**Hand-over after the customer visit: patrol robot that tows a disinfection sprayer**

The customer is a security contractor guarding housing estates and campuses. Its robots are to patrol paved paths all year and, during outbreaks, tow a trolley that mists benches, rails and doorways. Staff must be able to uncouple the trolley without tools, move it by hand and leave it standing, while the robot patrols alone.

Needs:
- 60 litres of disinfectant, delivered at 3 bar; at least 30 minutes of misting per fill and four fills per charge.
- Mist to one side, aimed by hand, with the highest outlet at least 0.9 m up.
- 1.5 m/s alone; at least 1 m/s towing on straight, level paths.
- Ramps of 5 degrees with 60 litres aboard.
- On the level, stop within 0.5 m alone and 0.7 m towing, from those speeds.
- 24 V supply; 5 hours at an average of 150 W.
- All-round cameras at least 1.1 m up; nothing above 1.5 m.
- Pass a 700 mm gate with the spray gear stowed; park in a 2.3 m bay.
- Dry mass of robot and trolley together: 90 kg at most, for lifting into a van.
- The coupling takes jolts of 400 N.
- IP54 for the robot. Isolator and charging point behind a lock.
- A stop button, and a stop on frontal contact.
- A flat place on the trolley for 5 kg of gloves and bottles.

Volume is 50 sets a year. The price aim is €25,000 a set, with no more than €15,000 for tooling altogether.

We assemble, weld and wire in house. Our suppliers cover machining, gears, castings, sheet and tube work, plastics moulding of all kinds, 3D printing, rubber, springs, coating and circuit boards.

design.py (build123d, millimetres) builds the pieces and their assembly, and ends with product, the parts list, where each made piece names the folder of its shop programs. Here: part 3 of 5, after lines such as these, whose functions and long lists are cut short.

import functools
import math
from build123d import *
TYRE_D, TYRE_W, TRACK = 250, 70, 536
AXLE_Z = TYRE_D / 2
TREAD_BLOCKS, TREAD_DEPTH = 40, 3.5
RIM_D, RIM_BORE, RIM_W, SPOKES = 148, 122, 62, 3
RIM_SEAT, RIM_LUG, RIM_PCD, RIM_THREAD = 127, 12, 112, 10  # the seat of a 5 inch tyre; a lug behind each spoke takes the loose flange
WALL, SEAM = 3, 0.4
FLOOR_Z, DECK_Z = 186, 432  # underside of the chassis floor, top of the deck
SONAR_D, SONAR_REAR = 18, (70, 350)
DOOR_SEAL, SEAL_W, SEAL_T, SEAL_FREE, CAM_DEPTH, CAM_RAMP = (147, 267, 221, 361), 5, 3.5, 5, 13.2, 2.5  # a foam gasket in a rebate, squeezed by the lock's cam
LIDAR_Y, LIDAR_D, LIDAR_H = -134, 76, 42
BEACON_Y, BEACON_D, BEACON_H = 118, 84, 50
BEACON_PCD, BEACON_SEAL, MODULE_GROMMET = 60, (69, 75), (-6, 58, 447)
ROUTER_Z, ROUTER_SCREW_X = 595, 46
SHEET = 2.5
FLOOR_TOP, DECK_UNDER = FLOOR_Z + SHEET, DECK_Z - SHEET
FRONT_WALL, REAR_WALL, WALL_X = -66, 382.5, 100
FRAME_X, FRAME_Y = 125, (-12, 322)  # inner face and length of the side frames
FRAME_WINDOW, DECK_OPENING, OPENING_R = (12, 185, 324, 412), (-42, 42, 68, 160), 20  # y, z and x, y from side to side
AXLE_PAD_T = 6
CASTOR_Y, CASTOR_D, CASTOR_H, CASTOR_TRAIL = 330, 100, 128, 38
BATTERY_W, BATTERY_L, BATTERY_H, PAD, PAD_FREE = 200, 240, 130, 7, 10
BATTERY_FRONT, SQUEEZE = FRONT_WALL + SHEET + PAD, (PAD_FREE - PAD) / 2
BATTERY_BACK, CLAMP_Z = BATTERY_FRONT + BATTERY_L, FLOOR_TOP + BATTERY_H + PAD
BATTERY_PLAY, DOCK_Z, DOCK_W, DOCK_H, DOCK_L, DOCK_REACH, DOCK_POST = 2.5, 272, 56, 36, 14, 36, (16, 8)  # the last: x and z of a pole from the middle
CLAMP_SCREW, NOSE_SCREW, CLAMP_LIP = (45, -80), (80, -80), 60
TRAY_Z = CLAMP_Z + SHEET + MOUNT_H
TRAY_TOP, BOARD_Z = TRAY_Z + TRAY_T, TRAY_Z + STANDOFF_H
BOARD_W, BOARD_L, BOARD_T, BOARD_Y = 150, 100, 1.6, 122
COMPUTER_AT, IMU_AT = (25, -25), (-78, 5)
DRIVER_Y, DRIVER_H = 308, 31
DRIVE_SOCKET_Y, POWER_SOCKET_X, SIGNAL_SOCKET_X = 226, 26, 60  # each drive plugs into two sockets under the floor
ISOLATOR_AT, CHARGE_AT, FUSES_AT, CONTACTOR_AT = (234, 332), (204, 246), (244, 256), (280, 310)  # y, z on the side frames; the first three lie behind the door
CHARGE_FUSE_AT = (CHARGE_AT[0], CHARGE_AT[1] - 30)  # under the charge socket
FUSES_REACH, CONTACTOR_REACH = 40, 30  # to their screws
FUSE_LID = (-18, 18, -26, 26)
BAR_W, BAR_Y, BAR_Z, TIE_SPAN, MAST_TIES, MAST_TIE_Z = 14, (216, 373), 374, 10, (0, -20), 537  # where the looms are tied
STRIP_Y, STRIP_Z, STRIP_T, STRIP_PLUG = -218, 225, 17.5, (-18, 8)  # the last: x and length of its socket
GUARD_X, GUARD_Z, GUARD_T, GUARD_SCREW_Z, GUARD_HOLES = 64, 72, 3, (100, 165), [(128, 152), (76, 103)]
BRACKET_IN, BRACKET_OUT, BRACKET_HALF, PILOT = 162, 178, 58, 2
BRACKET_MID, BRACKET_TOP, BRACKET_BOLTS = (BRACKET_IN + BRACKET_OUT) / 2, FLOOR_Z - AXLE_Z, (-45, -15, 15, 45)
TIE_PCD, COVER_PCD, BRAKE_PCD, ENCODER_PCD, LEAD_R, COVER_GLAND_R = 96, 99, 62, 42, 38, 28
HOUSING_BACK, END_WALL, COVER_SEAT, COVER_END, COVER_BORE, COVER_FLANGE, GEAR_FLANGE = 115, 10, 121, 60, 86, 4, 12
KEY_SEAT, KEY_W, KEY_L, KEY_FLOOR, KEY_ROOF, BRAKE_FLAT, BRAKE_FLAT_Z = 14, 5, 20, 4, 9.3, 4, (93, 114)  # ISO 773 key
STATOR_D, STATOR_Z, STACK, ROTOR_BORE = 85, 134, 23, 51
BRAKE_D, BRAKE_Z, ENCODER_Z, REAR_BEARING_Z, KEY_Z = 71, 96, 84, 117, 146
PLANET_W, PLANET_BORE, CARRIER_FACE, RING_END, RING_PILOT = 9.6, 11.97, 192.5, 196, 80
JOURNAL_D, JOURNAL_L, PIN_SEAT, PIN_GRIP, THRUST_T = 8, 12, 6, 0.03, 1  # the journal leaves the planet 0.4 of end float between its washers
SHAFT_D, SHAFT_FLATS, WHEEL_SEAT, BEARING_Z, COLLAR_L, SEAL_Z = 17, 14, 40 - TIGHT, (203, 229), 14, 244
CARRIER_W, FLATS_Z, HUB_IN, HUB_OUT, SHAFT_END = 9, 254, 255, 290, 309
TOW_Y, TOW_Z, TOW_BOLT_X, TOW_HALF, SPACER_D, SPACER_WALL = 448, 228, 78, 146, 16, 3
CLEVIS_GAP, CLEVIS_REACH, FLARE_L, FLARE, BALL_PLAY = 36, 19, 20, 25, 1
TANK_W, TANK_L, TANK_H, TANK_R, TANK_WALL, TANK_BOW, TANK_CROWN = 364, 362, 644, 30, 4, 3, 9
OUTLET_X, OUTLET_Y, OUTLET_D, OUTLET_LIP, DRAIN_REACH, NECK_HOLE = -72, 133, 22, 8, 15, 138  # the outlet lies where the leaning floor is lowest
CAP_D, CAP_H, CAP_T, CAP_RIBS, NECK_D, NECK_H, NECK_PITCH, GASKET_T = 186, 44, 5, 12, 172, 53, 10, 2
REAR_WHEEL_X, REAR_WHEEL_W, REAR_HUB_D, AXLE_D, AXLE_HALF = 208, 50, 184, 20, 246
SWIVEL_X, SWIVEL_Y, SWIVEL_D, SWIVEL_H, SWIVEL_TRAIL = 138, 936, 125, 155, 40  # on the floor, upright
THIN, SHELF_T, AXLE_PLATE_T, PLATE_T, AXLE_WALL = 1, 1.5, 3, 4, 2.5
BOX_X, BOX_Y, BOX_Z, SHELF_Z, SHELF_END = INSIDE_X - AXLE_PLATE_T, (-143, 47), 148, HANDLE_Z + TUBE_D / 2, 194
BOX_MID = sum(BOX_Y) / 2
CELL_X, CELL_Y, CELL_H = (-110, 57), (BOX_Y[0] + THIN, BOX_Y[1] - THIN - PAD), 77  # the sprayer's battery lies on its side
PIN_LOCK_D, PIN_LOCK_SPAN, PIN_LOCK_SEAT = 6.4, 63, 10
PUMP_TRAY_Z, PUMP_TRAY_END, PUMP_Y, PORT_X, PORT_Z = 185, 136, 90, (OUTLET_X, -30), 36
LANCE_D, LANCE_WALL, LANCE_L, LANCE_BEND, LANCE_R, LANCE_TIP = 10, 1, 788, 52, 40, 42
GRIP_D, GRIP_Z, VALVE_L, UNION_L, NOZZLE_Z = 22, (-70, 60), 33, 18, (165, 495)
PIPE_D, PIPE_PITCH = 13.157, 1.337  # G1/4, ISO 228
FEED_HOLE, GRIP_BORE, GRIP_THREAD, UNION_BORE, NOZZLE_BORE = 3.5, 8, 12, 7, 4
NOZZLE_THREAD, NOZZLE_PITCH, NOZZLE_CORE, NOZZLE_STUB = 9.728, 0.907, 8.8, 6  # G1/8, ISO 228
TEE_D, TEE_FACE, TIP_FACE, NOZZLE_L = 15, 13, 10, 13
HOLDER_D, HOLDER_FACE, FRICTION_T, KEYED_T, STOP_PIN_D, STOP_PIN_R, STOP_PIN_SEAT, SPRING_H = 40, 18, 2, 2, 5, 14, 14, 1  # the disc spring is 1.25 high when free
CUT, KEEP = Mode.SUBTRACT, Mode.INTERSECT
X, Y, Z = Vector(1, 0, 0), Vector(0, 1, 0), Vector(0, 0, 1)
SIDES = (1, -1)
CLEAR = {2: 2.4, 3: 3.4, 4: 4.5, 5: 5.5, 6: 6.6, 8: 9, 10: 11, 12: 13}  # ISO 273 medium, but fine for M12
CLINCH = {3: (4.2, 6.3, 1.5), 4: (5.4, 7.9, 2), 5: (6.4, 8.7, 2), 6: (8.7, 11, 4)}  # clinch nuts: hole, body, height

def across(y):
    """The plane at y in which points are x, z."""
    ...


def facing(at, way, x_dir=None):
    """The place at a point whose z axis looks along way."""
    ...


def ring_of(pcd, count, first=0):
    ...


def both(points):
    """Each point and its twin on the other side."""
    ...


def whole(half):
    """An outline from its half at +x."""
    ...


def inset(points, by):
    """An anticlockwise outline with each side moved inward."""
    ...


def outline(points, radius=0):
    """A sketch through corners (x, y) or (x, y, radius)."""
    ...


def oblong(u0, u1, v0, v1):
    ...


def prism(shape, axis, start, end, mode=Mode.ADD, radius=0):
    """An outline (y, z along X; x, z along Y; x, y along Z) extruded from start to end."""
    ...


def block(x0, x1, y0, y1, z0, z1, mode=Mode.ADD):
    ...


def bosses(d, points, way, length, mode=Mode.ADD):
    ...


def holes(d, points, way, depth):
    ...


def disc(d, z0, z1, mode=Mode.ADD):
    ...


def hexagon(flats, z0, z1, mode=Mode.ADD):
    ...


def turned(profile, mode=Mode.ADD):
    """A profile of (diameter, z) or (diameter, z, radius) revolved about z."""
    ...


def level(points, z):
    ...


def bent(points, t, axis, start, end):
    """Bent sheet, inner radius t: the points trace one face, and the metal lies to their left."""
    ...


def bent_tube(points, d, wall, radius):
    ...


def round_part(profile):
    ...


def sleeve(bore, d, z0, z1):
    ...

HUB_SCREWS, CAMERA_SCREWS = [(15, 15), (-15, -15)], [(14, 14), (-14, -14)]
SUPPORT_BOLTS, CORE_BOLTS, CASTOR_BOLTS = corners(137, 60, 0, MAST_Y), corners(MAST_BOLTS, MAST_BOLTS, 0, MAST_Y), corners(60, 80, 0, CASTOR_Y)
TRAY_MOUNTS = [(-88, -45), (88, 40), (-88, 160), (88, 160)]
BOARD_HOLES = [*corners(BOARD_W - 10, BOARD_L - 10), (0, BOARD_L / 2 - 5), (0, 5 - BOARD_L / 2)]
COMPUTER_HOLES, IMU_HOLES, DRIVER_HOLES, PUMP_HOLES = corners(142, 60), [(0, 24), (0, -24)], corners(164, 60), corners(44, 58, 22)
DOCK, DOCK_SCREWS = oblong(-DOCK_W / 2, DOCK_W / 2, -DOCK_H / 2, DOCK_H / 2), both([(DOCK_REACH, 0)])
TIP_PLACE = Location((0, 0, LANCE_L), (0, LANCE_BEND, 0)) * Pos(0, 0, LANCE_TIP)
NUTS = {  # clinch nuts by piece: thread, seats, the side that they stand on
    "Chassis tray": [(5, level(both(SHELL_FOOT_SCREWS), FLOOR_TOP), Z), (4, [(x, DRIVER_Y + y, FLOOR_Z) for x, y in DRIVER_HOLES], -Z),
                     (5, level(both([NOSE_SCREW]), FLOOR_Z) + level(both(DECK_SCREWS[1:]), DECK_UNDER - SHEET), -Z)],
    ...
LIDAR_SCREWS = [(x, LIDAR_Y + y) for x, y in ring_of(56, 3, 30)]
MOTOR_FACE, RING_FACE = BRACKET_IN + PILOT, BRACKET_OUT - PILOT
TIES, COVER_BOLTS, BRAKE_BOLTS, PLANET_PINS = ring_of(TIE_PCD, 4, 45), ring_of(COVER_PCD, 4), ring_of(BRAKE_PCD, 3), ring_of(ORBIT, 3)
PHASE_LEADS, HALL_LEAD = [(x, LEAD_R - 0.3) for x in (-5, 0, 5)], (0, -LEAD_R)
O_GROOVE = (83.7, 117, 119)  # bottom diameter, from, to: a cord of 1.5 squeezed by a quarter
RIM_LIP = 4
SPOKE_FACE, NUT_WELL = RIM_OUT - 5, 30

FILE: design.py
HOLDER = [(HOLDER_D - 3, -19), (HOLDER_D - 1, -18), (HOLDER_D - 1, HOLDER_FACE - 0.5), (HOLDER_D - 2, HOLDER_FACE), (8, HOLDER_FACE), (8, 41), (6, 42)]


def make_lance_holder():
    """Its z is the pivot; the grip passes along y."""
    with BuildPart() as holder:
        turned([(0, HOLDER[0][1]), *HOLDER, (0, HOLDER[-1][1])])
        holes(GRIP_D, [(0, -HOLDER_D, 0)], Y, 2 * HOLDER_D)
        disc(6, HOLDER[0][1], 0, CUT)
        holes(STOP_PIN_D + 0.1, [(STOP_PIN_R, 0, HOLDER_FACE)], -Z, STOP_PIN_SEAT)
    return holder.part


def make_keyed_washer():
    """The stop pin takes it round with the lance, so that aiming puts no torque on the wing nut"""
    with BuildPart() as washer:
        with BuildSketch():
            SlotCenterPoint((STOP_PIN_R / 2 - 2, 0), (0, 0), 18)
        extrude(amount=KEYED_T)
        disc(8.4, 0, KEYED_T, CUT)
        holes(STOP_PIN_D + 0.3, [(STOP_PIN_R, 0, 0)], Z, KEYED_T)
    return washer.part


GRIP_OUT = [(GRIP_D - 2, GRIP_Z[0]), (GRIP_D - 0.2, GRIP_Z[0] + 1), (GRIP_D - 0.2, GRIP_Z[1] - 1), (GRIP_D - 2, GRIP_Z[1])]


def make_lance_grip():
    low, high = GRIP_Z
    return round_part([*GRIP_OUT, (PIPE_D, high), (PIPE_D, high - GRIP_THREAD), (GRIP_BORE, high - GRIP_THREAD), (GRIP_BORE, low + GRIP_THREAD), (PIPE_D, low + GRIP_THREAD), (PIPE_D, low)])


UNION_OUT = [(11, -8), (PIPE_D, -7), (PIPE_D, 0), (18, 0), (19, 0.5), (19, 8), (14, 10), (14, UNION_L)]
UNION_FLATS, SOCKET_D, SOCKET_L = 17, LANCE_D + 0.1, 8


def make_lance_union():
    with BuildPart() as union:
        turned([*UNION_OUT, (SOCKET_D, UNION_L), (SOCKET_D, UNION_L - SOCKET_L), (UNION_BORE, UNION_L - SOCKET_L), (UNION_BORE, UNION_OUT[0][1])])
        for s in SIDES:
            block(-10, 10, s * UNION_FLATS / 2, s * 12, 0, UNION_L, CUT)
    return union.part


LANCE_START = GRIP_Z[1] + VALVE_L + UNION_L - SOCKET_L
LANCE_PATH = [(0, 0, LANCE_START), (0, 0, LANCE_L), tuple(TIP_PLACE.position)]


def make_lance_tube():
    with BuildPart() as tube:
        add(bent_tube(LANCE_PATH, LANCE_D, LANCE_WALL, LANCE_R))
        holes(FEED_HOLE, [(0, 0, z) for z in NOZZLE_Z], X, LANCE_D)
    return tube.part


TEE_OUT = [(TEE_D - 3, -8), (TEE_D, -6.5), (TEE_D, TEE_FACE - 0.5), (TEE_D - 1, TEE_FACE)]


def make_nozzle_tee():
    """Its z is the nozzle's axis; the tube passes along y."""
    with BuildPart() as tee:
        turned([(0, TEE_OUT[0][1]), *TEE_OUT, *nozzle_seat(TEE_FACE), (0, 0)])
        holes(SOCKET_D, [(0, -TEE_D, 0)], Y, 2 * TEE_D)
    return tee.part


def nozzle_seat(face):
    return [(NOZZLE_THREAD, face), (NOZZLE_THREAD, face - NOZZLE_STUB - 1.5), (NOZZLE_CORE, face - NOZZLE_STUB - 1.5), (NOZZLE_CORE, 0)]


TIP_OUT = [(13, -SOCKET_L), (14, 0.5 - SOCKET_L), (14, TIP_FACE - 0.5), (13, TIP_FACE)]


def make_lance_tip():
    return round_part([*TIP_OUT, *nozzle_seat(TIP_FACE), (SOCKET_D, 0), (SOCKET_D, -SOCKET_L)])


def make_nozzle():
    # Three give 1.8 l/min, so a fill lasts 33 minutes. Their check valves shut at 0.7 bar; the full tank's head is 0.04 bar.
    with BuildPart() as nozzle:
        turned([(0, -NOZZLE_STUB), (NOZZLE_CORE, -NOZZLE_STUB), (NOZZLE_THREAD, 0.5 - NOZZLE_STUB), (NOZZLE_THREAD, 0), (11.5, 0), (11.5, NOZZLE_L - 2), (8, NOZZLE_L), (0, NOZZLE_L)])
        hexagon(12, 0, 6)
        disc(NOZZLE_BORE, -NOZZLE_STUB, NOZZLE_L - 0.8, CUT)
        disc(1.2, 0, NOZZLE_L, CUT)
    return nozzle.part


# ======== Standard parts
def shank(d, length):
    turned([(0, -length), (0.8 * d, -length), (d, 0.1 * d - length), (d, 0), (0, 0)])


def cap_screw(d, length):
    head, key = {2: (3.8, 1.5), 3: (5.5, 2.5), 4: (7, 3), 5: (8.5, 4), 6: (10, 5), 8: (13, 6)}[d]
    with BuildPart() as screw:
        turned([(0, 0), (head, 0), (head, 0.9 * d), (0.9 * head, d), (0, d)])
        shank(d, length)
        hexagon(key, 0.45 * d, d, CUT)
    return screw.part


def button_screw(d, length):
    head, key = {3: (5.7, 2), 4: (7.6, 2.5), 5: (9.5, 3), 8: (14, 5)}[d]
    with BuildPart() as screw:
        turned([(0, 0), (head, 0), (head, 0.08 * d), (0.8 * head, 0.4 * d, 0.6 * d), (0.45 * head, 0.55 * d), (0, 0.55 * d)])
        shank(d, length)
        hexagon(key, 0.22 * d, d, CUT)
    return screw.part


def hex_bolt(d, length, flats, head):
    with BuildPart() as bolt:
        hexagon(flats, 0, head)
        shank(d, length)
    return bolt.part


def set_screw(d, length):
    with BuildPart() as screw:
        shank(d, length)
        hexagon(d / 2, -d / 2, 0, CUT)
    return screw.part


def nut(d, flats, high, collar=0):
    with BuildPart() as part:
        hexagon(flats, 0, high)
        if collar:
            turned([(0, high), (0.94 * flats, high), (0.8 * flats, high + collar), (0, high + collar)])
        disc(d, 0, high + collar, CUT)
    return part.part


def clinch_nut(d):
    hole, body, high = CLINCH[d]
    return round_part([(d, -0.9), (hole, -0.9), (hole, 0), (body, 0), (body, high), (d, high)])


def make_wing_nut():
    with BuildPart() as part:
        turned([(0, 0), (16, 0), (12.8, 10.4), (0, 10.4)])
        prism(whole([(7.4, 3.7), (15.2, 9.6), (20, 18.4), (13.6, 20.8), (6, 10.4)]), Y, -1.6, 1.6)
        disc(8, 0, 21, CUT)
    return part.part


def inner_ring(bore, d, wide):
    return sleeve(bore, bore + 0.32 * (d - bore), 0, wide)


def outer_ring(bore, d, wide):
    return round_part([(bore + 0.34 * (d - bore), 0), (d - 1, 0), (d, 0.5), (d, wide - 0.5), (d - 1, wide), (bore + 0.34 * (d - bore), wide)])


def gland(thread, flats, high, cable):
    with BuildPart() as part:
        turned([(thread - 4, -8), (thread, -8), (thread, 7), (flats, 7), (flats, high, 4), (cable, high), (cable, high - 8), (thread - 4, high - 11)])
        hexagon(flats, 0, 4)
        disc(thread - 4, 0, 4, CUT)
    return part.part


def make_o_ring():
    with BuildPart() as ring:
        Torus((O_GROOVE[0] + 1.5) / 2, 0.75)
    return ring.part


def make_key():
    with BuildPart() as key:
        with BuildSketch(across(9)):
            SlotOverall(KEY_L, KEY_W, rotation=90)
        extrude(amount=5)
    return key.part


def make_hitch_pin():
    with BuildPart() as pin:
        turned([(0, -55), (10, -55), (12, -53), (12, 0), (20, 0), (20, 3), (18, 4), (0, 4)])
        holes(3.2, [(-6, 0, -49)], X, 12)
    return pin.part


def make_split_pin():
    with BuildPart() as pin:
        disc(3.7, -AXLE_D - 1.5, 1.5)
        prism(whole([(1.5, -AXLE_D - 0.3), (9, -AXLE_D - 7), (7.8, -AXLE_D - 8.4), (0.1, -AXLE_D - 2)]), X, -2, 2)  # the legs, spread
        bosses(7.4, [(-2, 0, 3.7)], X, 4)
        holes(3.7, [(-2, 0, 3.7)], X, 4)
    return pin.part


def make_hose_clip():
    with BuildPart() as clip:
        disc(13, 0, 7)
        block(6, 9, -3, 3, 0, 7)
        disc(9, 0, 7, CUT)
    return clip.part


def make_r_clip():
    with BuildPart() as clip:
        with BuildLine():
            FilletPolyline((14, 0), (-26, 0), (-26, 12), (-16, 12), (-9, 3.5), (0, 8.2), (8, 3.5), (14, 7), radius=3)
        with BuildSketch(Plane.YZ.offset(14)):
            Circle(1.25)
        sweep()
    return clip.part


# ======== Bought units of the drive, in its frame
def make_stator():
    top = STATOR_Z + STACK
    with BuildPart() as stator:
        turned([(63, STATOR_Z), (65.6, STATOR_Z), (65.6, STATOR_Z - 7, 1), (80.6, STATOR_Z - 7), (80.6, STATOR_Z), (STATOR_D - 1, STATOR_Z), (STATOR_D, STATOR_Z + 0.5), (STATOR_D, top), (80.6, top), (80.6, top + 5.5, 2), (65.6, top + 5.5, 2), (65.6, top), (63, top)])
        with Locations((0, 0, STATOR_Z + STACK / 2)), PolarLocations(31.5, 18):
            Box(2.4, 1.2, STACK, mode=CUT)
        bosses(3, level([*PHASE_LEADS, HALL_LEAD], BRAKE_Z), Z, STATOR_Z - 7 - BRAKE_Z)
    return stator.part


def make_rotor():
    with BuildPart() as rotor:
        turned([(ROTOR_BORE + 1, STATOR_Z - 2), (61.8, STATOR_Z - 2), (61.8, STATOR_Z + STACK + 2), (ROTOR_BORE, STATOR_Z + STACK + 2), (ROTOR_BORE, STATOR_Z - 1.5)])
        with Locations((0, 0, STATOR_Z + STACK / 2)), PolarLocations(30.9, 20):
            Box(5.8, 0.5, STACK + 4, mode=CUT)
    return rotor.part


def make_brake_body():
    with BuildPart() as body:
        add(sleeve(19, BRAKE_D, BRAKE_Z, HOUSING_BACK))
        disc(55, HOUSING_BACK - 5.2, HOUSING_BACK - 1.8, CUT)
        holes(CLEAR[3], level(BRAKE_BOLTS, BRAKE_Z), Z, 20)
        holes(3, level(ring_of(ENCODER_PCD, 2, 30), BRAKE_Z), Z, 6)
    return body.part


def make_brake_disc():
    with BuildPart() as rotor:
        turned([(10, 103), (18, 103), (18, HOUSING_BACK - 5), (54, HOUSING_BACK - 5), (54, HOUSING_BACK - 2), (10, HOUSING_BACK - 2)])
        block(-4, 4, BRAKE_FLAT + 0.03, 6, 103, HOUSING_BACK - 2)
    return rotor.part


def make_encoder_body():
    with BuildPart() as body:
        disc(32, ENCODER_Z, BRAKE_Z)
        with BuildSketch(Plane.XY.offset(BRAKE_Z)):
            SlotCenterToCenter(ENCODER_PCD, 9, rotation=30)
        extrude(amount=-2)
        disc(27, ENCODER_Z + 1.5, BRAKE_Z - 2, CUT)
        disc(11, BRAKE_Z - 2, BRAKE_Z, CUT)
        holes(CLEAR[3], level(ring_of(ENCODER_PCD, 2, 30), BRAKE_Z), -Z, 2)
    return body.part


def make_tyre():
    bead, half = RIM_W / 2 - RIM_LIP + 0.5, TYRE_W / 2
    side = [(RIM_SEAT - 1, -bead), (RIM_D, -bead), (RIM_D + 4, -half + 3), (RIM_D + 40, -half, 30), (TYRE_D - 6, -half + 1, 18), (TYRE_D, -7), (TYRE_D - 6, -7), (TYRE_D - 6, -4), (TYRE_D, -4)]
    with BuildPart() as grooves:
        for s in SIDES:
            with PolarLocations(0, TREAD_BLOCKS, 90 * (1 + s) / TREAD_BLOCKS):
                r = TYRE_D / 2 - TREAD_DEPTH
                add(extrude(across(-2.5) * outline([(r, s * 6), (r - 2, s * 21), (r - 9, s * 29), (r - 16, s * 36), (r + 6, s * 36), (r + 6, s * 6)]), 5, dir=Y, mode=Mode.PRIVATE))
    with BuildPart() as tyre:
        turned(side + [(p[0], -p[1], *p[2:]) for p in side[::-1]])
        add(grooves.part, mode=CUT)
    return tyre.part


def make_hub_cap():
    return round_part([(26, -6), (NUT_WELL - 1, -6), (NUT_WELL + 0.08, -5), (NUT_WELL + 0.08, 0), (34, 0), (32, 14, 3), (0, 14), (0, 12), (26, 12)])


# ======== Castors and trolley wheels. A castor's origin is on its swivel axis at its top; the wheel trails at +y
def castor_head(d):
    return [(0, -15), (18, -15), (18, -12.8), (12, -12.8), (12, -7), (d, -7), (d, 0, 2)]


def make_castor_plate():
    with BuildPart() as plate:
        turned([*castor_head(60), (0, 0)])
        prism(oblong(-42.5, 42.5, -50, 50), Z, -3, 0, radius=8)
        holes(CLEAR[8], [(x, y - CASTOR_Y, 0) for x, y in CASTOR_BOLTS], -Z, 3)
    return plate.part


def make_castor_stem():
    return round_part([*castor_head(50), (12, 0), (12, 19), (10, 20), (0, 20)])


def castor_fork(race, wheel_d, high, trail):
    axle = wheel_d / 2 - high
    with BuildPart() as fork:
        disc(race, -12.6, -7.2)
        for s in SIDES:
            prism([(-14, -10), (-14, -26, 10), (trail - 8, axle - 14, 8), (trail + 15, axle - 9, 8), (trail + 4, -34, 25), (14, -10)], X, s * 18, s * 20.5)
            bosses(14, [(s * 20.5, trail, axle)], s * X, 4)
        bosses(8, [(-20, trail, axle)], X, 40)
        disc(12.2, -13, -7, CUT)
    return fork.part


def make_braked_fork():
    with BuildPart() as fork:
        add(castor_fork(52, SWIVEL_D, SWIVEL_H, SWIVEL_TRAIL))
        bent([(10, -20), (62, -20), (92, -32)], 2, X, -18, 18)
    return fork.part


def castor_wheel(d):
    side = [(8.2, -17.8), (20, -17.8), (24, -8), (0.7 * d, -8), (0.74 * d, -16), (d, -16, 10)]
    return round_part(side + [(p[0], -p[1], *p[2:]) for p in side[::-1]])


def make_rear_wheel_centre():
    half = REAR_WHEEL_W / 2
    side = [(AXLE_D + 0.3, -half), (40, -half), (44, -2), (REAR_HUB_D - 24, -2), (REAR_HUB_D - 12, -half + 1), (REAR_HUB_D, -half + 1)]
    with BuildPart() as centre:
        turned(side + [(d, -z) for d, z in side[::-1]])
        with PolarLocations(53, 8, 10):
            Box(72, 5, REAR_WHEEL_W - 12)
    return centre.part


def make_rear_tyre():
    half = REAR_WHEEL_W / 2
    side = [(REAR_HUB_D, -half), (TYRE_D, -half, 14), (TYRE_D, -8), (TYRE_D - 4, -8), (TYRE_D - 4, -5), (TYRE_D, -5)]
    return round_part(side + [(p[0], -p[1], *p[2:]) for p in side[::-1]])


def make_rod_end_eye():
    with BuildPart() as eye:
        disc(32, -5, 5)
        bosses(12, [(0, 13, 0)], Y, 45)
        Sphere(12.55, mode=CUT)
    return eye.part


def make_rod_end_ball():
    half = (CLEVIS_GAP - BALL_PLAY) / 2
    with BuildPart() as ball:
        Sphere(12.5)
        turned([(0, -half), (13.4, -half), (15, 0.8 - half), (15, half - 0.8), (13.4, half), (0, half)])
        disc(12.05, -20, 20, CUT)
    return ball.part


# ======== Bought electrics; a unit's origin is the middle of the face that it is mounted by
def cased(wide, long, high, flange, pattern, screw):
    """A case on a mounting plate of 2."""
    prism(oblong(-wide / 2, wide / 2, -long / 2, long / 2), Z, 0, high, radius=3)
    prism(oblong(-flange[0] / 2, flange[0] / 2, -flange[1] / 2, flange[1] / 2), Z, 0, 2, radius=3)
    holes(CLEAR[screw], level(pattern, 0), Z, 2)


def terminals(d, points, way, high):
    """Studs on bosses, each with its nut over the room for a ring."""
    with BuildPart() as stud:
        disc(2 * d + 2, 0, high)
        disc(d, 0, high + d + 3)
        hexagon(2 * d - 2, high + 1.5, high + 0.8 * d + 1.5)
    return [facing(Vector(p), way) * stud.part for p in points]


def make_battery():
    with BuildPart() as battery:
        block(-BATTERY_W / 2, BATTERY_W / 2, BATTERY_FRONT, BATTERY_BACK, FLOOR_TOP, FLOOR_TOP + BATTERY_H)
        fillet(battery.edges(), 6)
        prism(oblong(-DOCK_REACH - 10, DOCK_REACH + 10, DOCK_Z - 22, DOCK_Z + 22), Y, BATTERY_BACK - 6, BATTERY_BACK, CUT, radius=4)
        holes(6.2, both([(DOCK_POST[0], BATTERY_BACK, DOCK_Z + DOCK_POST[1])]), -Y, 22)
        prism(oblong(-45, 45, 288, 308), Y, BATTERY_FRONT, BATTERY_FRONT + 20, CUT, radius=6)  # grip
    return battery.part


def make_battery_dock():
    """Its pins float, and find the battery's sockets as that slides home."""
    with BuildPart() as dock:
        cased(DOCK_W, DOCK_H, DOCK_L, (2 * DOCK_REACH + 12, DOCK_H + 4), DOCK_SCREWS, 4)
        poles = both([(DOCK_POST[0], -DOCK_POST[1])])
        bosses(6, level(poles, 0), -Z, 18)
        chamfer(dock.edges().group_by(Axis.Z)[0], 2)
        add(terminals(6, level(poles, DOCK_L), Z, 6))
    return dock.part


def make_computer():
    with BuildPart() as computer:
        cased(130, 80, 50, (152, 72), COMPUTER_HOLES, 3)
        with Locations((0, 0, 50)), GridLocations(8, 0, 15, 1):  # cooling fins
            Box(5, 80, 20, mode=CUT)
    return computer.part


def make_inertial_unit():
    with BuildPart() as unit:
        cased(36, 36, 18, (20, 58), IMU_HOLES, 3)
    return unit.part


DRIVER_STUDS = [(-55, 34), (0, 34)]


def make_servo_driver():
    with BuildPart() as driver:
        cased(150, 97, DRIVER_H, (176, 80), DRIVER_HOLES, 4)
        add(terminals(6, level(DRIVER_STUDS, DRIVER_H), Z, 6))
    return driver.part


def make_router():
    with BuildPart() as router:
        cased(80, 90, 28, (102, 30), both([(ROUTER_SCREW_X, 0)]), 4)
        bosses(10, both([(28, 45, 20)]), Y, 60)  # aerials
    return router.part


FUSE_STUDS = [(0, -20), (-12, 20), (12, 20)]


def make_fuse_block():
    """Its studs stand inside the frame; the fuses lie outside it, under a clip-on lid."""
    with BuildPart() as fuses:
        cased(46, 64, 14, (20, 2 * FUSES_REACH + 12), [(0, s * FUSES_REACH) for s in SIDES], 4)
        add(terminals(5, level(FUSE_STUDS, 14), Z, 6))
        prism(oblong(*FUSE_LID), Z, -24, 0, radius=3)
    return fuses.part


def make_contactor():
    with BuildPart() as contactor:
        cased(20, 20, 4, (20, 72), [(0, s * CONTACTOR_REACH) for s in SIDES], 4)
        disc(46, 0, 50)
        add(terminals(5, both([(12, 0, 50)]), Z, 6))
    return contactor.part


def make_isolator():
    """Its body stands behind the panel, on +z."""
    with BuildPart() as isolator:
        disc(50, 0, 38)
        disc(22, -14, 0)
        disc(10.1, -14, -2, CUT)
        disc(14.2, -5.2, -2, CUT)
        add(terminals(6, [(11, 10, 38), (-11, -10, 38)], Z, 6))
    return isolator.part


def make_isolator_key():
    with BuildPart() as key:
        disc(10, -16, -2)
        disc(14, -5, -2)
        prism(oblong(-10, 10, -36, -15), Y, -3.5, 3.5, radius=3)
    return key.part


def make_stop_body():
    with BuildPart() as body:
        turned([(0, -47), (20, -47), (20, -14), (22, -14), (22, 0), (29.5, 0), (29.5, 11), (12.2, 11), (12.2, 6), (16.2, 6), (16.2, -2), (0, -2)])
    return body.part


def make_stop_button():
    return round_part([(0, 3), (16, 3), (16, 6), (12, 6), (12, 17), (30, 17), (30, 30, 6), (0, 30)])


def panel_socket(thread, mouth=None):
    mouth = mouth or thread
    return round_part([(0, -14), (thread, -14), (thread, 0), (thread + 6, 0), (thread + 6, 2.5), (mouth, 2.5), (mouth, 10), (mouth - 3, 10), (mouth - 3, 0), (0, 0)])


def socket_cap(thread):
    return round_part([(0, 10), (thread, 10), (thread, 2.5), (thread + 4, 2.5), (thread + 4, 13, 2), (0, 13)])


BLUE_L, TRAILER_PLUG_L = 72, 42


def make_blue_plug():
    with BuildPart() as plug:
        turned([(0, 10), (20, 10), (20, 2.5), (33, 2.5), (33, 24, 2), (27, 28), (25, 46), (21, 48), (19, 62), (11, BLUE_L), (0, BLUE_L)])
        holes(3, level(ring_of(34, 10), 2.5), Z, 20)
    return plug.part


def make_trailer_plug():
    return round_part([(0, 10), (16, 10), (16, 2.5), (20, 2.5), (20, 16), (17, 18), (17, 32), (10, TRAILER_PLUG_L), (0, TRAILER_PLUG_L)])


def make_sonar():
    return round_part([(0, -20), (SONAR_D - 2, -20), (SONAR_D - 0.3, -18), (SONAR_D - 0.3, 0), (SONAR_D + 4, 0), (SONAR_D + 3, 1.5), (0, 1.5)])


def make_lidar():
    with BuildPart() as lidar:
        turned([(0, -LIDAR_H), (LIDAR_D - 2, -LIDAR_H, 5), (LIDAR_D - 2, -20), (LIDAR_D, -20), (LIDAR_D, 0), (18, 0), (18, 6), (0, 6)])
        holes(3, [(x, y - LIDAR_Y, 0) for x, y in LIDAR_SCREWS], -Z, 7)
    return lidar.part


def make_contact_strip():
    with BuildPart() as strip:
        prism([(0, -8), (0, 8), (-STRIP_T, 6, 4), (-STRIP_T, -6, 4)], X, -30, 30)
        bosses(9, [(STRIP_PLUG[0], 0, 0)], Y, STRIP_PLUG[1])
    return strip.part


def make_camera():
    with BuildPart() as camera:
        bosses(4, level(CAMERA_SCREWS, 0), Z, 5)
        prism(oblong(-17, 17, -17, 17), Z, 5, 6.6, radius=2)
        turned([(0, 6), (17, 6), (17, 15), (14, 15), (14, 22), (20, 22), (20, 28), (12, 28), (10, 27), (0, 27)])
        block(-4.5, 4.5, -2.5, 2.5, 0.5, 5)
        holes(2, level(CAMERA_SCREWS, 0), Z, 7)
    return camera.part


HUB_PORTS = [*ring_of(28, 4), (0, 0)]


def make_camera_hub():
    with BuildPart() as hub:
        bosses(7, level(HUB_SCREWS, 0), Z, 3.4)
        prism(oblong(-20, 20, -20, 20), Z, 3.4, 5, radius=3)
        with Locations((0, 0, 7)):
            Box(4.5, 8, 4)
            with PolarLocations(14, 4):
                Box(4.5, 8, 4)
        holes(CLEAR[3], level(HUB_SCREWS, 0), Z, 5)
    return hub.part


def make_speaker():
    return round_part([(0, -16), (25, -16), (25, -9), (39, -9), (50, -2), (50, 0), (44, 0), (16, -5), (0, -3)])


def make_beacon_base():
    with BuildPart() as base:
        turned([(0, 0), (BEACON_D, 0), (BEACON_D, 3), (BEACON_D - 5, 3), (BEACON_D - 5, 9), (34, 9), (30, 32), (0, 32)])
        holes(4, level(ring_of(BEACON_PCD, 3, 90), 0), Z, 8)
        add(sleeve(BEACON_SEAL[0] - 1.5, BEACON_SEAL[1] + 1.5, 0, 0.8 * GASKET_T), mode=CUT)
    return base.part


def make_beacon_lens():
    with BuildPart() as lens:
        turned([(BEACON_D - 5, 3), (BEACON_D, 3), (BEACON_D, 26), (58, BEACON_H, 3), (0, BEACON_H), (0, BEACON_H - 2.5), (55, BEACON_H - 2.5), (BEACON_D - 5, 25)])
        holes(3, level(ring_of(BEACON_D + 1.6, 24), 3), Z, 26)
    return lens.part


def make_lock_barrel():
    return round_part([(11.1, -13), (16, -13), (16, 0), (20, 0), (18, 2.5), (11.1, 2.5)])


def make_lock_cam():
    with BuildPart() as cam:
        prism(oblong(-7, 23, -6.5, 6.5), Z, -CAM_DEPTH - 2, -CAM_DEPTH, radius=4)
        chamfer(cam.edges().group_by(Axis.Z)[-1], 0.9)
        disc(11, -CAM_DEPTH, 2.5)
        block(-3.2, 3.2, -0.8, 0.8, -6, 3, CUT)
    return cam.part


def edge_trim(opening):
    edge = oblong(*opening)
    with BuildPart() as trim:
        prism(inset(edge, -1), Z, -2, SHEET + 2, radius=OPENING_R + 1)
        prism(inset(edge, -2), Z, 0, SHEET, CUT)
        prism(edge, Z, 0, SHEET, radius=OPENING_R)
        prism(inset(edge, 2.5), Z, -2, SHEET + 2, CUT, radius=OPENING_R - 2.5)
    return trim.part


def grommet(bore, hole):
    return round_part([(bore, -WALL - 2), (hole + 2, -WALL - 2), (hole + 2, -WALL), (hole, -WALL), (hole, 0), (hole + 5, 0), (hole + 3, 3), (bore, 3)])


# ======== Bought parts of the sprayer
CELL_POSTS = [(CELL_X[1] + 8, BOX_MID + s * 62, BOX_Z + 58) for s in SIDES]


def make_sprayer_battery():
    with BuildPart() as battery:
        block(*CELL_X, *CELL_Y, BOX_Z + THIN, BOX_Z + THIN + CELL_H)
        fillet(battery.edges(), 3)
        add(terminals(5, [Vector(post) - 8 * X for post in CELL_POSTS], X, 8))
    return battery.part


def make_pump():
    with BuildPart() as pump:
        bosses(54, [(-10, 0, PORT_Z + 4)], X, 100)
        prism(oblong(-32, 32, 6, 72), X, -88, -10, radius=10)
        prism(oblong(-8, 52, -38, 38), Z, 4, 8, radius=6)
        block(-10, 48, -12, 12, 8, 18)
        bosses(12, level(PUMP_HOLES, 0), Z, 11)
        holes(4, level(PUMP_HOLES, 0), Z, 11)
        holes(PIPE_D, [(x, 32, PORT_Z) for x in PORT_X], -Y, 11)
        holes(8, [(x, 32, PORT_Z) for x in PORT_X], -Y, 36)
        holes(8, [(PORT_X[0], 2, PORT_Z)], X, PORT_X[1] - PORT_X[0])
    return pump.part


ELBOW_L, TAIL_L = 36, 38


def swivel_stub():
    with BuildPart() as stub:
        turned([(0, -9), (PIPE_D, -9), (PIPE_D, 0), (11, 0), (11, 13), (14, 13), (14, 16), (0, 16)])
        hexagon(17, 0, 6)
        disc(7, -9, 16, CUT)
    return stub.part


def angle_fitting(d, high):
    """A body with a hose tail that points down; it stays still while its stub, along -y, is screwed in."""
    body = round_part([(0, -TAIL_L), (8, -TAIL_L), (9, -TAIL_L + 4), (9, -14), (d - 4, -14), (d - 4, 12), (d, 12), (d, high, 4), (0, high)])
    with BuildPart() as fitting:
        with Locations((0, ELBOW_L, 0)):
            add(body)
        bosses(19, [(0, ELBOW_L, 0)], -Y, ELBOW_L - 6.5)
        add(facing((0, 0, 0), Y) * swivel_stub(), mode=CUT)
        holes(7, [(0, 0, 0)], Y, ELBOW_L + 3)
        holes(6, [(0, ELBOW_L, 0)], -Z, TAIL_L)
    return fitting.part


def make_tank_outlet():
    return round_part([(PIPE_D, -TANK_WALL), (OUTLET_D, -TANK_WALL), (OUTLET_D, 0), (30, 0), (30, 2), (OUTLET_D + 2, 2), (OUTLET_D + 2, OUTLET_LIP), (PIPE_D, OUTLET_LIP)])


def make_drain_elbow():
    with BuildPart() as elbow:
        prism(oblong(-9, DRAIN_REACH, -9, DRAIN_REACH), X, -9, 9, radius=2)
        disc(PIPE_D, DRAIN_REACH, DRAIN_REACH + 9)
        disc(7, -3, DRAIN_REACH + 9, CUT)
        holes(7.5, [(0, -4, 0)], Y, DRAIN_REACH)
        holes(PIPE_D, [(0, DRAIN_REACH, 0)], -Y, 10)
    return elbow.part


BARB_L, CLIP_AT = 28, 15


def make_hose_barb():
    with BuildPart() as barb:
        turned([(0, -8), (PIPE_D, -8), (PIPE_D, 0), (8, 6), *[(d, z) for z in (12, 16, 20, 24) for d in (8, 9)], (7.6, BARB_L), (0, BARB_L)])
        hexagon(17, 0, 6)
        disc(6, -8, BARB_L, CUT)
    return barb.part


VALVE_MID = 14

def make_valve_body():
    with BuildPart() as body:
        hexagon(20, 0, VALVE_L)
        disc(PIPE_D, -9, 0)
        disc(7, -9, VALVE_L, CUT)
        disc(PIPE_D, VALVE_L - 9, VALVE_L, CUT)
        with Locations((0, 0, VALVE_MID)):
            Sphere(6.55, mode=CUT)
        holes(5.1, [(0, 0, VALVE_MID)], Y, 12)
    return body.part


def make_valve_handle():
    with BuildPart() as handle:
        with Locations((0, 0, VALVE_MID)):
            Sphere(6.5)
        bosses(5, [(0, 0, VALVE_MID)], Y, 14)
        disc(7, 0, VALVE_L, CUT)
        prism(oblong(-4, 4, VALVE_MID - 12, VALVE_MID + 12), Y, 12, 19, radius=3)
    return handle.part


def make_relay():
    with BuildPart() as relay:
        prism(oblong(-14, 14, -14, 14), Z, 0, 26, radius=2)
        block(-7, 7, 13, 29, 0, 8)
        holes(4, [(0, 22, 0)], Z, 8)
    return relay.part


def make_fuse_holder():
    return round_part([(0, -28), (10, -28), (10, -10), (12, -10), (12, 0), (16, 0), (16, 3), (13, 3), (13, 12, 2), (0, 12)])


def make_push_switch():
    return round_part([(0, -20), (10, -20), (10, -12), (12, -12), (12, 0), (17, 0), (15, 3), (9.2, 3), (9.2, -2), (10.2, -2), (10.2, -6), (0, -6)])


def make_push_button():
    return round_part([(0, -4), (10, -4), (10, -2), (9, -2), (9, 7, 2), (0, 7)])


def make_pin_lock_bar():
    """It enters the lock's head at the origin."""
    return round_part([(0, -PIN_LOCK_SEAT), (PIN_LOCK_D, -PIN_LOCK_SEAT), (PIN_LOCK_D, PIN_LOCK_SPAN), (13, PIN_LOCK_SPAN), (13, PIN_LOCK_SPAN + 6), (0, PIN_LOCK_SPAN + 6)])


def make_pin_lock_head():
    return round_part([(0, -32), (18, -32), (18, 0), (PIN_LOCK_D + 0.1, 0), (PIN_LOCK_D + 0.1, -PIN_LOCK_SEAT), (0, -PIN_LOCK_SEAT)])


# ======== Where each copy sits, what it moves with, and when it goes in
# Steel screws without a lock nut go in with thread locker, pipe threads and nozzles with thread sealant, the gear with grease and its
# flanges with flange sealant; the seams of shells, cradle and head get a bead of silicone, and those of the nose,
# which comes off for the battery, foam tape. None of these is drawn
places, bodies, joins = {}, {"chassis": []}, []


class Bench:
    """A sub-assembly in a frame of its own. Each call is one step of its assembly, and gives the names of its copies."""

    def __init__(self, name, body="chassis", frame=Location()):
        self.name, self.body, self.frame, self.steps = name, body, frame, []

    def point(self, *p):
        return [round(v, 3) for v in (self.frame * Pos(*p)).position]

    def way(self, v):
        return [round(c, 6) for c in (self.frame * Pos(v)).position - self.frame.position]

    def copy(self, piece, place, body=None):
        places.setdefault(piece, []).append(self.frame * place)
        bodies.setdefault(body or self.body, []).append(name := f"{piece}-{len(places[piece])}")
        return name

    def step(self, names, way=None, travel=0, **words):
        """way: the side that it comes from, or a list of moves from its place outward."""
        if isinstance(way, list):
            words["path"] = [self.way(move) for move in way]
        elif way is not None:
            words.update({"from": self.way(way), "travel": travel})
        self.steps.append({"put": names, **words})
        return names

    def put(self, piece, way=None, travel=0, at=Location(), body=None, join=None, **words):
        """join: how, and to which copies. A sheet gets its clinch nuts first."""
        name = self.copy(piece, at, body)
        if piece in NUTS:
            sheet = Bench(f"{name} with nuts", self.body, self.frame * at)
            sheet.step([name])
            for d, points, side in NUTS[piece]:
                sheet.fit(f"Clinch nut M{d}", points, side, join=("press", name))
            self.take(sheet, way, travel, **words)
        else:
            self.step([name], way, travel, **words)
        joins.extend([name, other, join[0]] for other in (join or [])[1:])
        return name

    def fit(self, piece, points, way, travel=20, body=None, join=None):
        """Screws, nuts and fittings: each stands at its point, looks along way and comes from there; travel may be a list of moves."""
        names = self.step([self.copy(piece, facing(Vector(p), way), body) for p in points], travel if isinstance(travel, list) else way, travel)
        joins.extend([name, join[1], join[0]] for name in names if join)
        return names

    def unit(self, parts, way, travel, at=Location(), **words):
        """The parts of one bought unit, each as (piece, body) or (piece, body, place within the unit)."""
        return self.step([self.copy(p[0], at * p[2] if len(p) > 2 else at, p[1]) for p in parts], way, travel, **words)

    def bearing(self, size, z, way, body):
        return self.unit([(f"Bearing {size} inner", body), (f"Bearing {size} outer", None)], way, 100, Pos(0, 0, z))

    def panel(self, piece, thread, points, way, t, travel=35, nut_way=None):
        """Parts that pass a panel of thickness t from the side that way looks to, and their nuts."""
        names = self.fit(piece, points, way, travel)
        self.fit(f"Panel nut M{thread}", [Vector(p) - way * t for p in points], -way, nut_way or travel)
        return names

    def take(self, other, way=None, travel=0, **words):
        self.steps.append({"group": other.name, "steps": other.steps})
        self.step(["@" + other.name], way, travel, **words)


def wheel_frame(s):
    return facing((0, 0, AXLE_Z), s * X)


def build_drive(side, s):
    frame, wheel, spin = wheel_frame(s), f"{side} wheel", f"{side} rotor"
    magnets = Bench(f"{side} magnets", spin, frame)
    hub = magnets.put("Rotor hub", at=Rot(0, 0, 90))
    magnets.put("Motor rotor", Z, 40, join=("glue", hub))
    rotor = Bench(f"{side} rotor set", frame=frame)
    shaft = rotor.put("Rotor shaft", body=spin)
    front = rotor.bearing(6002, MOTOR_FACE, -Z, spin)
    rotor.put("Rotor key", Y, 10, Pos(0, 0, KEY_Z), spin)
    rotor.take(magnets, -Z, 85)
    rear = rotor.bearing(6001, REAR_BEARING_Z, -Z, spin)

    head = Bench(f"{side} gear head", frame=frame)
    case = head.put("Gear housing")
    inner = head.bearing(6203, BEARING_Z[0], -Z, wheel)
    carrier = head.put("Wheel shaft", -Z, 125, body=wheel)
    head.put("Shaft collar", Z, 100, Pos(0, 0, BEARING_Z[1] - COLLAR_L), wheel)
    outer = head.bearing(6203, BEARING_Z[1], Z, wheel)
    head.put("Shaft seal", Z, 70, Pos(0, 0, SEAL_Z), join=("press", case))
    head.put("Shaft collar", Z, 75, Pos(0, 0, HUB_IN - COLLAR_L), wheel, join=("glue", carrier))  # so that no water passes under the seal's track
    for k, pin in enumerate(PLANET_PINS, 1):
        axle = Bench(f"{side} planet axle {k}", wheel, frame * Pos(*pin, CARRIER_FACE))
        planet = Bench(f"{side} planet set {k}", f"{side} planet {k}", axle.frame * Pos(0, 0, -(JOURNAL_L + PLANET_W) / 2))
        gear = planet.put("Planet gear")
        planet.put("Needle bearing", Z, 12, Pos(0, 0, 0.8), join=("press", gear))
        axle.put("Planet pin", join=("press", carrier))
        axle.put("Thrust washer", Z, 25, Pos(0, 0, -JOURNAL_L))
        axle.take(planet, Z, 25)
        axle.put("Thrust washer", Z, 25, Pos(0, 0, -THRUST_T))
        head.take(axle, -Z, 25)

    drive = Bench(f"{side} drive", frame=frame)
    housing = drive.put("Motor housing")
    drive.put("Motor stator", Z, 75, join=("glue", housing))
    drive.take(rotor, Z, 85)
    bracket = drive.put("Axle bracket", Z, 35)
    drive.put("Ring gear", Z, 20)
    drive.take(head, Z, 25)
    drive.fit("Cap screw M5x55", level(TIES, RING_END + GEAR_FLANGE), Z, 60)
    drive.unit([("Brake", None), ("Brake disc", spin)], -Z, 35)
    drive.fit("Cap screw M3x25", level(BRAKE_BOLTS, BRAKE_Z), -Z, 30)
    _, code = drive.unit([("Encoder", None), ("Code wheel", spin)], -Z, 15)
    drive.fit("Cap screw M3x6", level(ring_of(ENCODER_PCD, 2, 30), BRAKE_Z - 2), -Z)
    drive.put("Cover O-ring", -Z, 40, Pos(0, 0, sum(O_GROOVE[1:]) / 2))
    drive.put("Motor cover", -Z, 45)
    drive.fit("Cap screw M4x12", level(COVER_BOLTS, COVER_SEAT - COVER_FLANGE), -Z, 75)
    drive.fit("Gland M16", [(0, COVER_GLAND_R, COVER_END)], -Z)
    drive.fit("Gland M12", [(0, -COVER_GLAND_R, COVER_END)], -Z)
    joins.extend([[hub, shaft, "glue"], [code, shaft, "glue"]])
    for rings, seats in ((front, (shaft, bracket)), (rear, (shaft, housing)), (inner, (carrier, case)), (outer, (carrier, case))):
        joins.extend([ring, seat, "press"] for ring, seat in zip(rings, seats))
    return drive


def castor_parts(piece, name, wheel_d, high, trail):
    return [(f"{piece} head", None), (f"{piece} fork", f"{name} fork"), (f"{piece} wheel", f"{name} wheel", facing((0, trail, wheel_d / 2 - high), X))]


def build_base(robot):
    """Weldment, drives, castor, supply and electronics."""
    tray = robot.put("Chassis tray")
    robot.fit("Weld nut M8", both([(TOW_BOLT_X, REAR_WALL - SHEET, TOW_Z)]), -Y, join=("weld", tray))
    for piece, way in (("Castor bracket", -Z), ("Left frame", Z), ("Right frame", Z)):
        robot.put(piece, way, 250, join=("weld", tray))
    for side, s in HANDS:
        frame = f"{side.title()} frame-1"
        pad = robot.put("Axle pad", s * X, 60, Rot(0, 0, 90 - 90 * s), join=("weld", tray, frame))
        robot.put("Axle gusset", s * X, 60, Rot(0, 0, 90 - 90 * s), join=("weld", pad, frame))
        robot.put("Tow stay", Y, 90, Location((0, 0, TOW_Z), (0, 90 - 90 * s, 0)), join=("weld", tray, frame))
        robot.put("Battery guide", Z, 250, Location((0, 0, FLOOR_TOP + BAR_W / 2), (0, 90 - 90 * s, 0)), join=("weld", tray))
    clamp = robot.put("Battery clamp", Z, 250, join=("weld", tray, "Left frame-1", "Right frame-1"))
    for y, seats in zip(BAR_Y, (("Left frame-1", "Right frame-1"), (tray,))):
        robot.put("Cable bar", [-28 * Y, 70 * Z], at=Pos(0, y, BAR_Z), join=("weld", *seats))
    for side, s in HANDS:
        robot.put("Window trim", s * X, 60, Plane.YZ.offset(s * (FRAME_X + SHEET / 2) - SHEET / 2).location, join=("glue", f"{side.title()} frame-1"))
        robot.take(build_drive(side, s), -Z, 80)
        robot.fit("Cap screw M8x20", [(s * BRACKET_MID, y, FLOOR_TOP + AXLE_PAD_T) for y in BRACKET_BOLTS], Z, 25)
        robot.put("Motor guard", -Y, 20, Location((0, -BRACKET_HALF - GUARD_T / 2, 0), (0, 0, 90 - 90 * s)))
        robot.fit("Button screw M4x10", [(s * BRACKET_MID, -BRACKET_HALF - GUARD_T, z) for z in GUARD_SCREW_Z], -Y)
    robot.unit(castor_parts("Tail castor", "tail", CASTOR_D, CASTOR_H, CASTOR_TRAIL), -Z, 30, Pos(0, CASTOR_Y, CASTOR_H))
    for pair in (CASTOR_BOLTS[:2], CASTOR_BOLTS[2:]):
        robot.fit("Cap screw M8x20", level(pair, CASTOR_H - 3), -Z, 25)
    robot.fit("Lock nut M8", level(CASTOR_BOLTS, CASTOR_H + PLATE_T), Z)
    for piece, thread, x in (("Motor socket", 16, POWER_SOCKET_X), ("Feedback socket", 12, SIGNAL_SOCKET_X)):
        robot.panel(piece, thread, both([(x, DRIVE_SOCKET_Y, FLOOR_Z)]), -Z, SHEET, 20, [20 * Z, 30 * Y, 230 * Z])
    robot.put("Servo driver", Z, 250, Pos(0, DRIVER_Y, FLOOR_TOP))
    robot.fit("Button screw M4x8", [(x, DRIVER_Y + y, FLOOR_TOP + 2) for x, y in DRIVER_HOLES], Z)
    for piece, s, (y, z), reach in (("Fuse block", 1, FUSES_AT, FUSES_REACH), ("Contactor", -1, CONTACTOR_AT, CONTACTOR_REACH)):
        robot.fit(piece, [(s * FRAME_X, y, z)], -s * X, 40)
        robot.fit("Button screw M4x8", [(s * (FRAME_X - 2), y, z + k * reach) for k in SIDES], -s * X)
    robot.unit([("Isolator", None), ("Isolator key", "isolator key")], [-80 * X, 30 * Y, 140 * Z], 0, facing((FRAME_X, *ISOLATOR_AT), -X))
    robot.fit("Panel nut M22", [(FRAME_X + SHEET, *ISOLATOR_AT)], X, 40)
    robot.panel("Charge socket M20", 20, [(FRAME_X + SHEET, *CHARGE_AT)], X, SHEET, 20)
    robot.fit("Socket cap M20", [(FRAME_X + SHEET, *CHARGE_AT)], X)
    robot.panel("Charge fuse holder", 12, [(FRAME_X + SHEET, *CHARGE_FUSE_AT)], X, SHEET)
    robot.put("Battery pad", [-10 * Z, -260 * Y], 0, Pos(0, 60, CLAMP_Z - PAD - SQUEEZE), join=("glue", clamp))
    robot.put("Battery dock", -Y, 300, facing((0, BATTERY_BACK - 2, DOCK_Z), Y))
    robot.fit("Button screw M4x8", both([(DOCK_REACH, BATTERY_BACK - 2, DOCK_Z)]), -Y)
    robot.put("Battery", -Y, 300)
    gate = Bench("battery gate")
    wall = gate.put("Nose bracket")
    gate.put("Battery pad", Y, 20, facing((0, FRONT_WALL + SHEET - SQUEEZE, 255), Y, Z), join=("glue", wall))
    robot.take(gate, -Y, 60)
    robot.fit("Button screw M5x8", level(both([CLAMP_SCREW]), CLAMP_Z + SHEET) + level(both([NOSE_SCREW]), FLOOR_TOP + SHEET), Z)
    robot.fit("Rubber mount", level(TRAY_MOUNTS, CLAMP_Z + SHEET), Z)
    shelf = Bench("electronics")
    plate = shelf.put("Electronics tray")
    shelf.fit("Standoff", [(x, BOARD_Y + y, TRAY_Z) for x, y in BOARD_HOLES], Z, join=("press", plate))
    shelf.put("Controller board", Z, 20, Pos(0, BOARD_Y, BOARD_Z))
    shelf.fit("Cap screw M3x6", [(x, BOARD_Y + y, BOARD_Z + BOARD_T) for x, y in BOARD_HOLES], Z)
    for piece, at, pattern in (("Computer", COMPUTER_AT, COMPUTER_HOLES), ("Inertial unit", IMU_AT, IMU_HOLES)):
        shelf.put(piece, Z, 60, Pos(*at, TRAY_TOP))
        shelf.fit("Cap screw M3x6", [(at[0] + x, at[1] + y, TRAY_TOP + 2) for x, y in pattern], Z, 60)
    robot.take(shelf, Z, 100)
    robot.fit("Button screw M4x6", level(TRAY_MOUNTS, TRAY_TOP), Z)
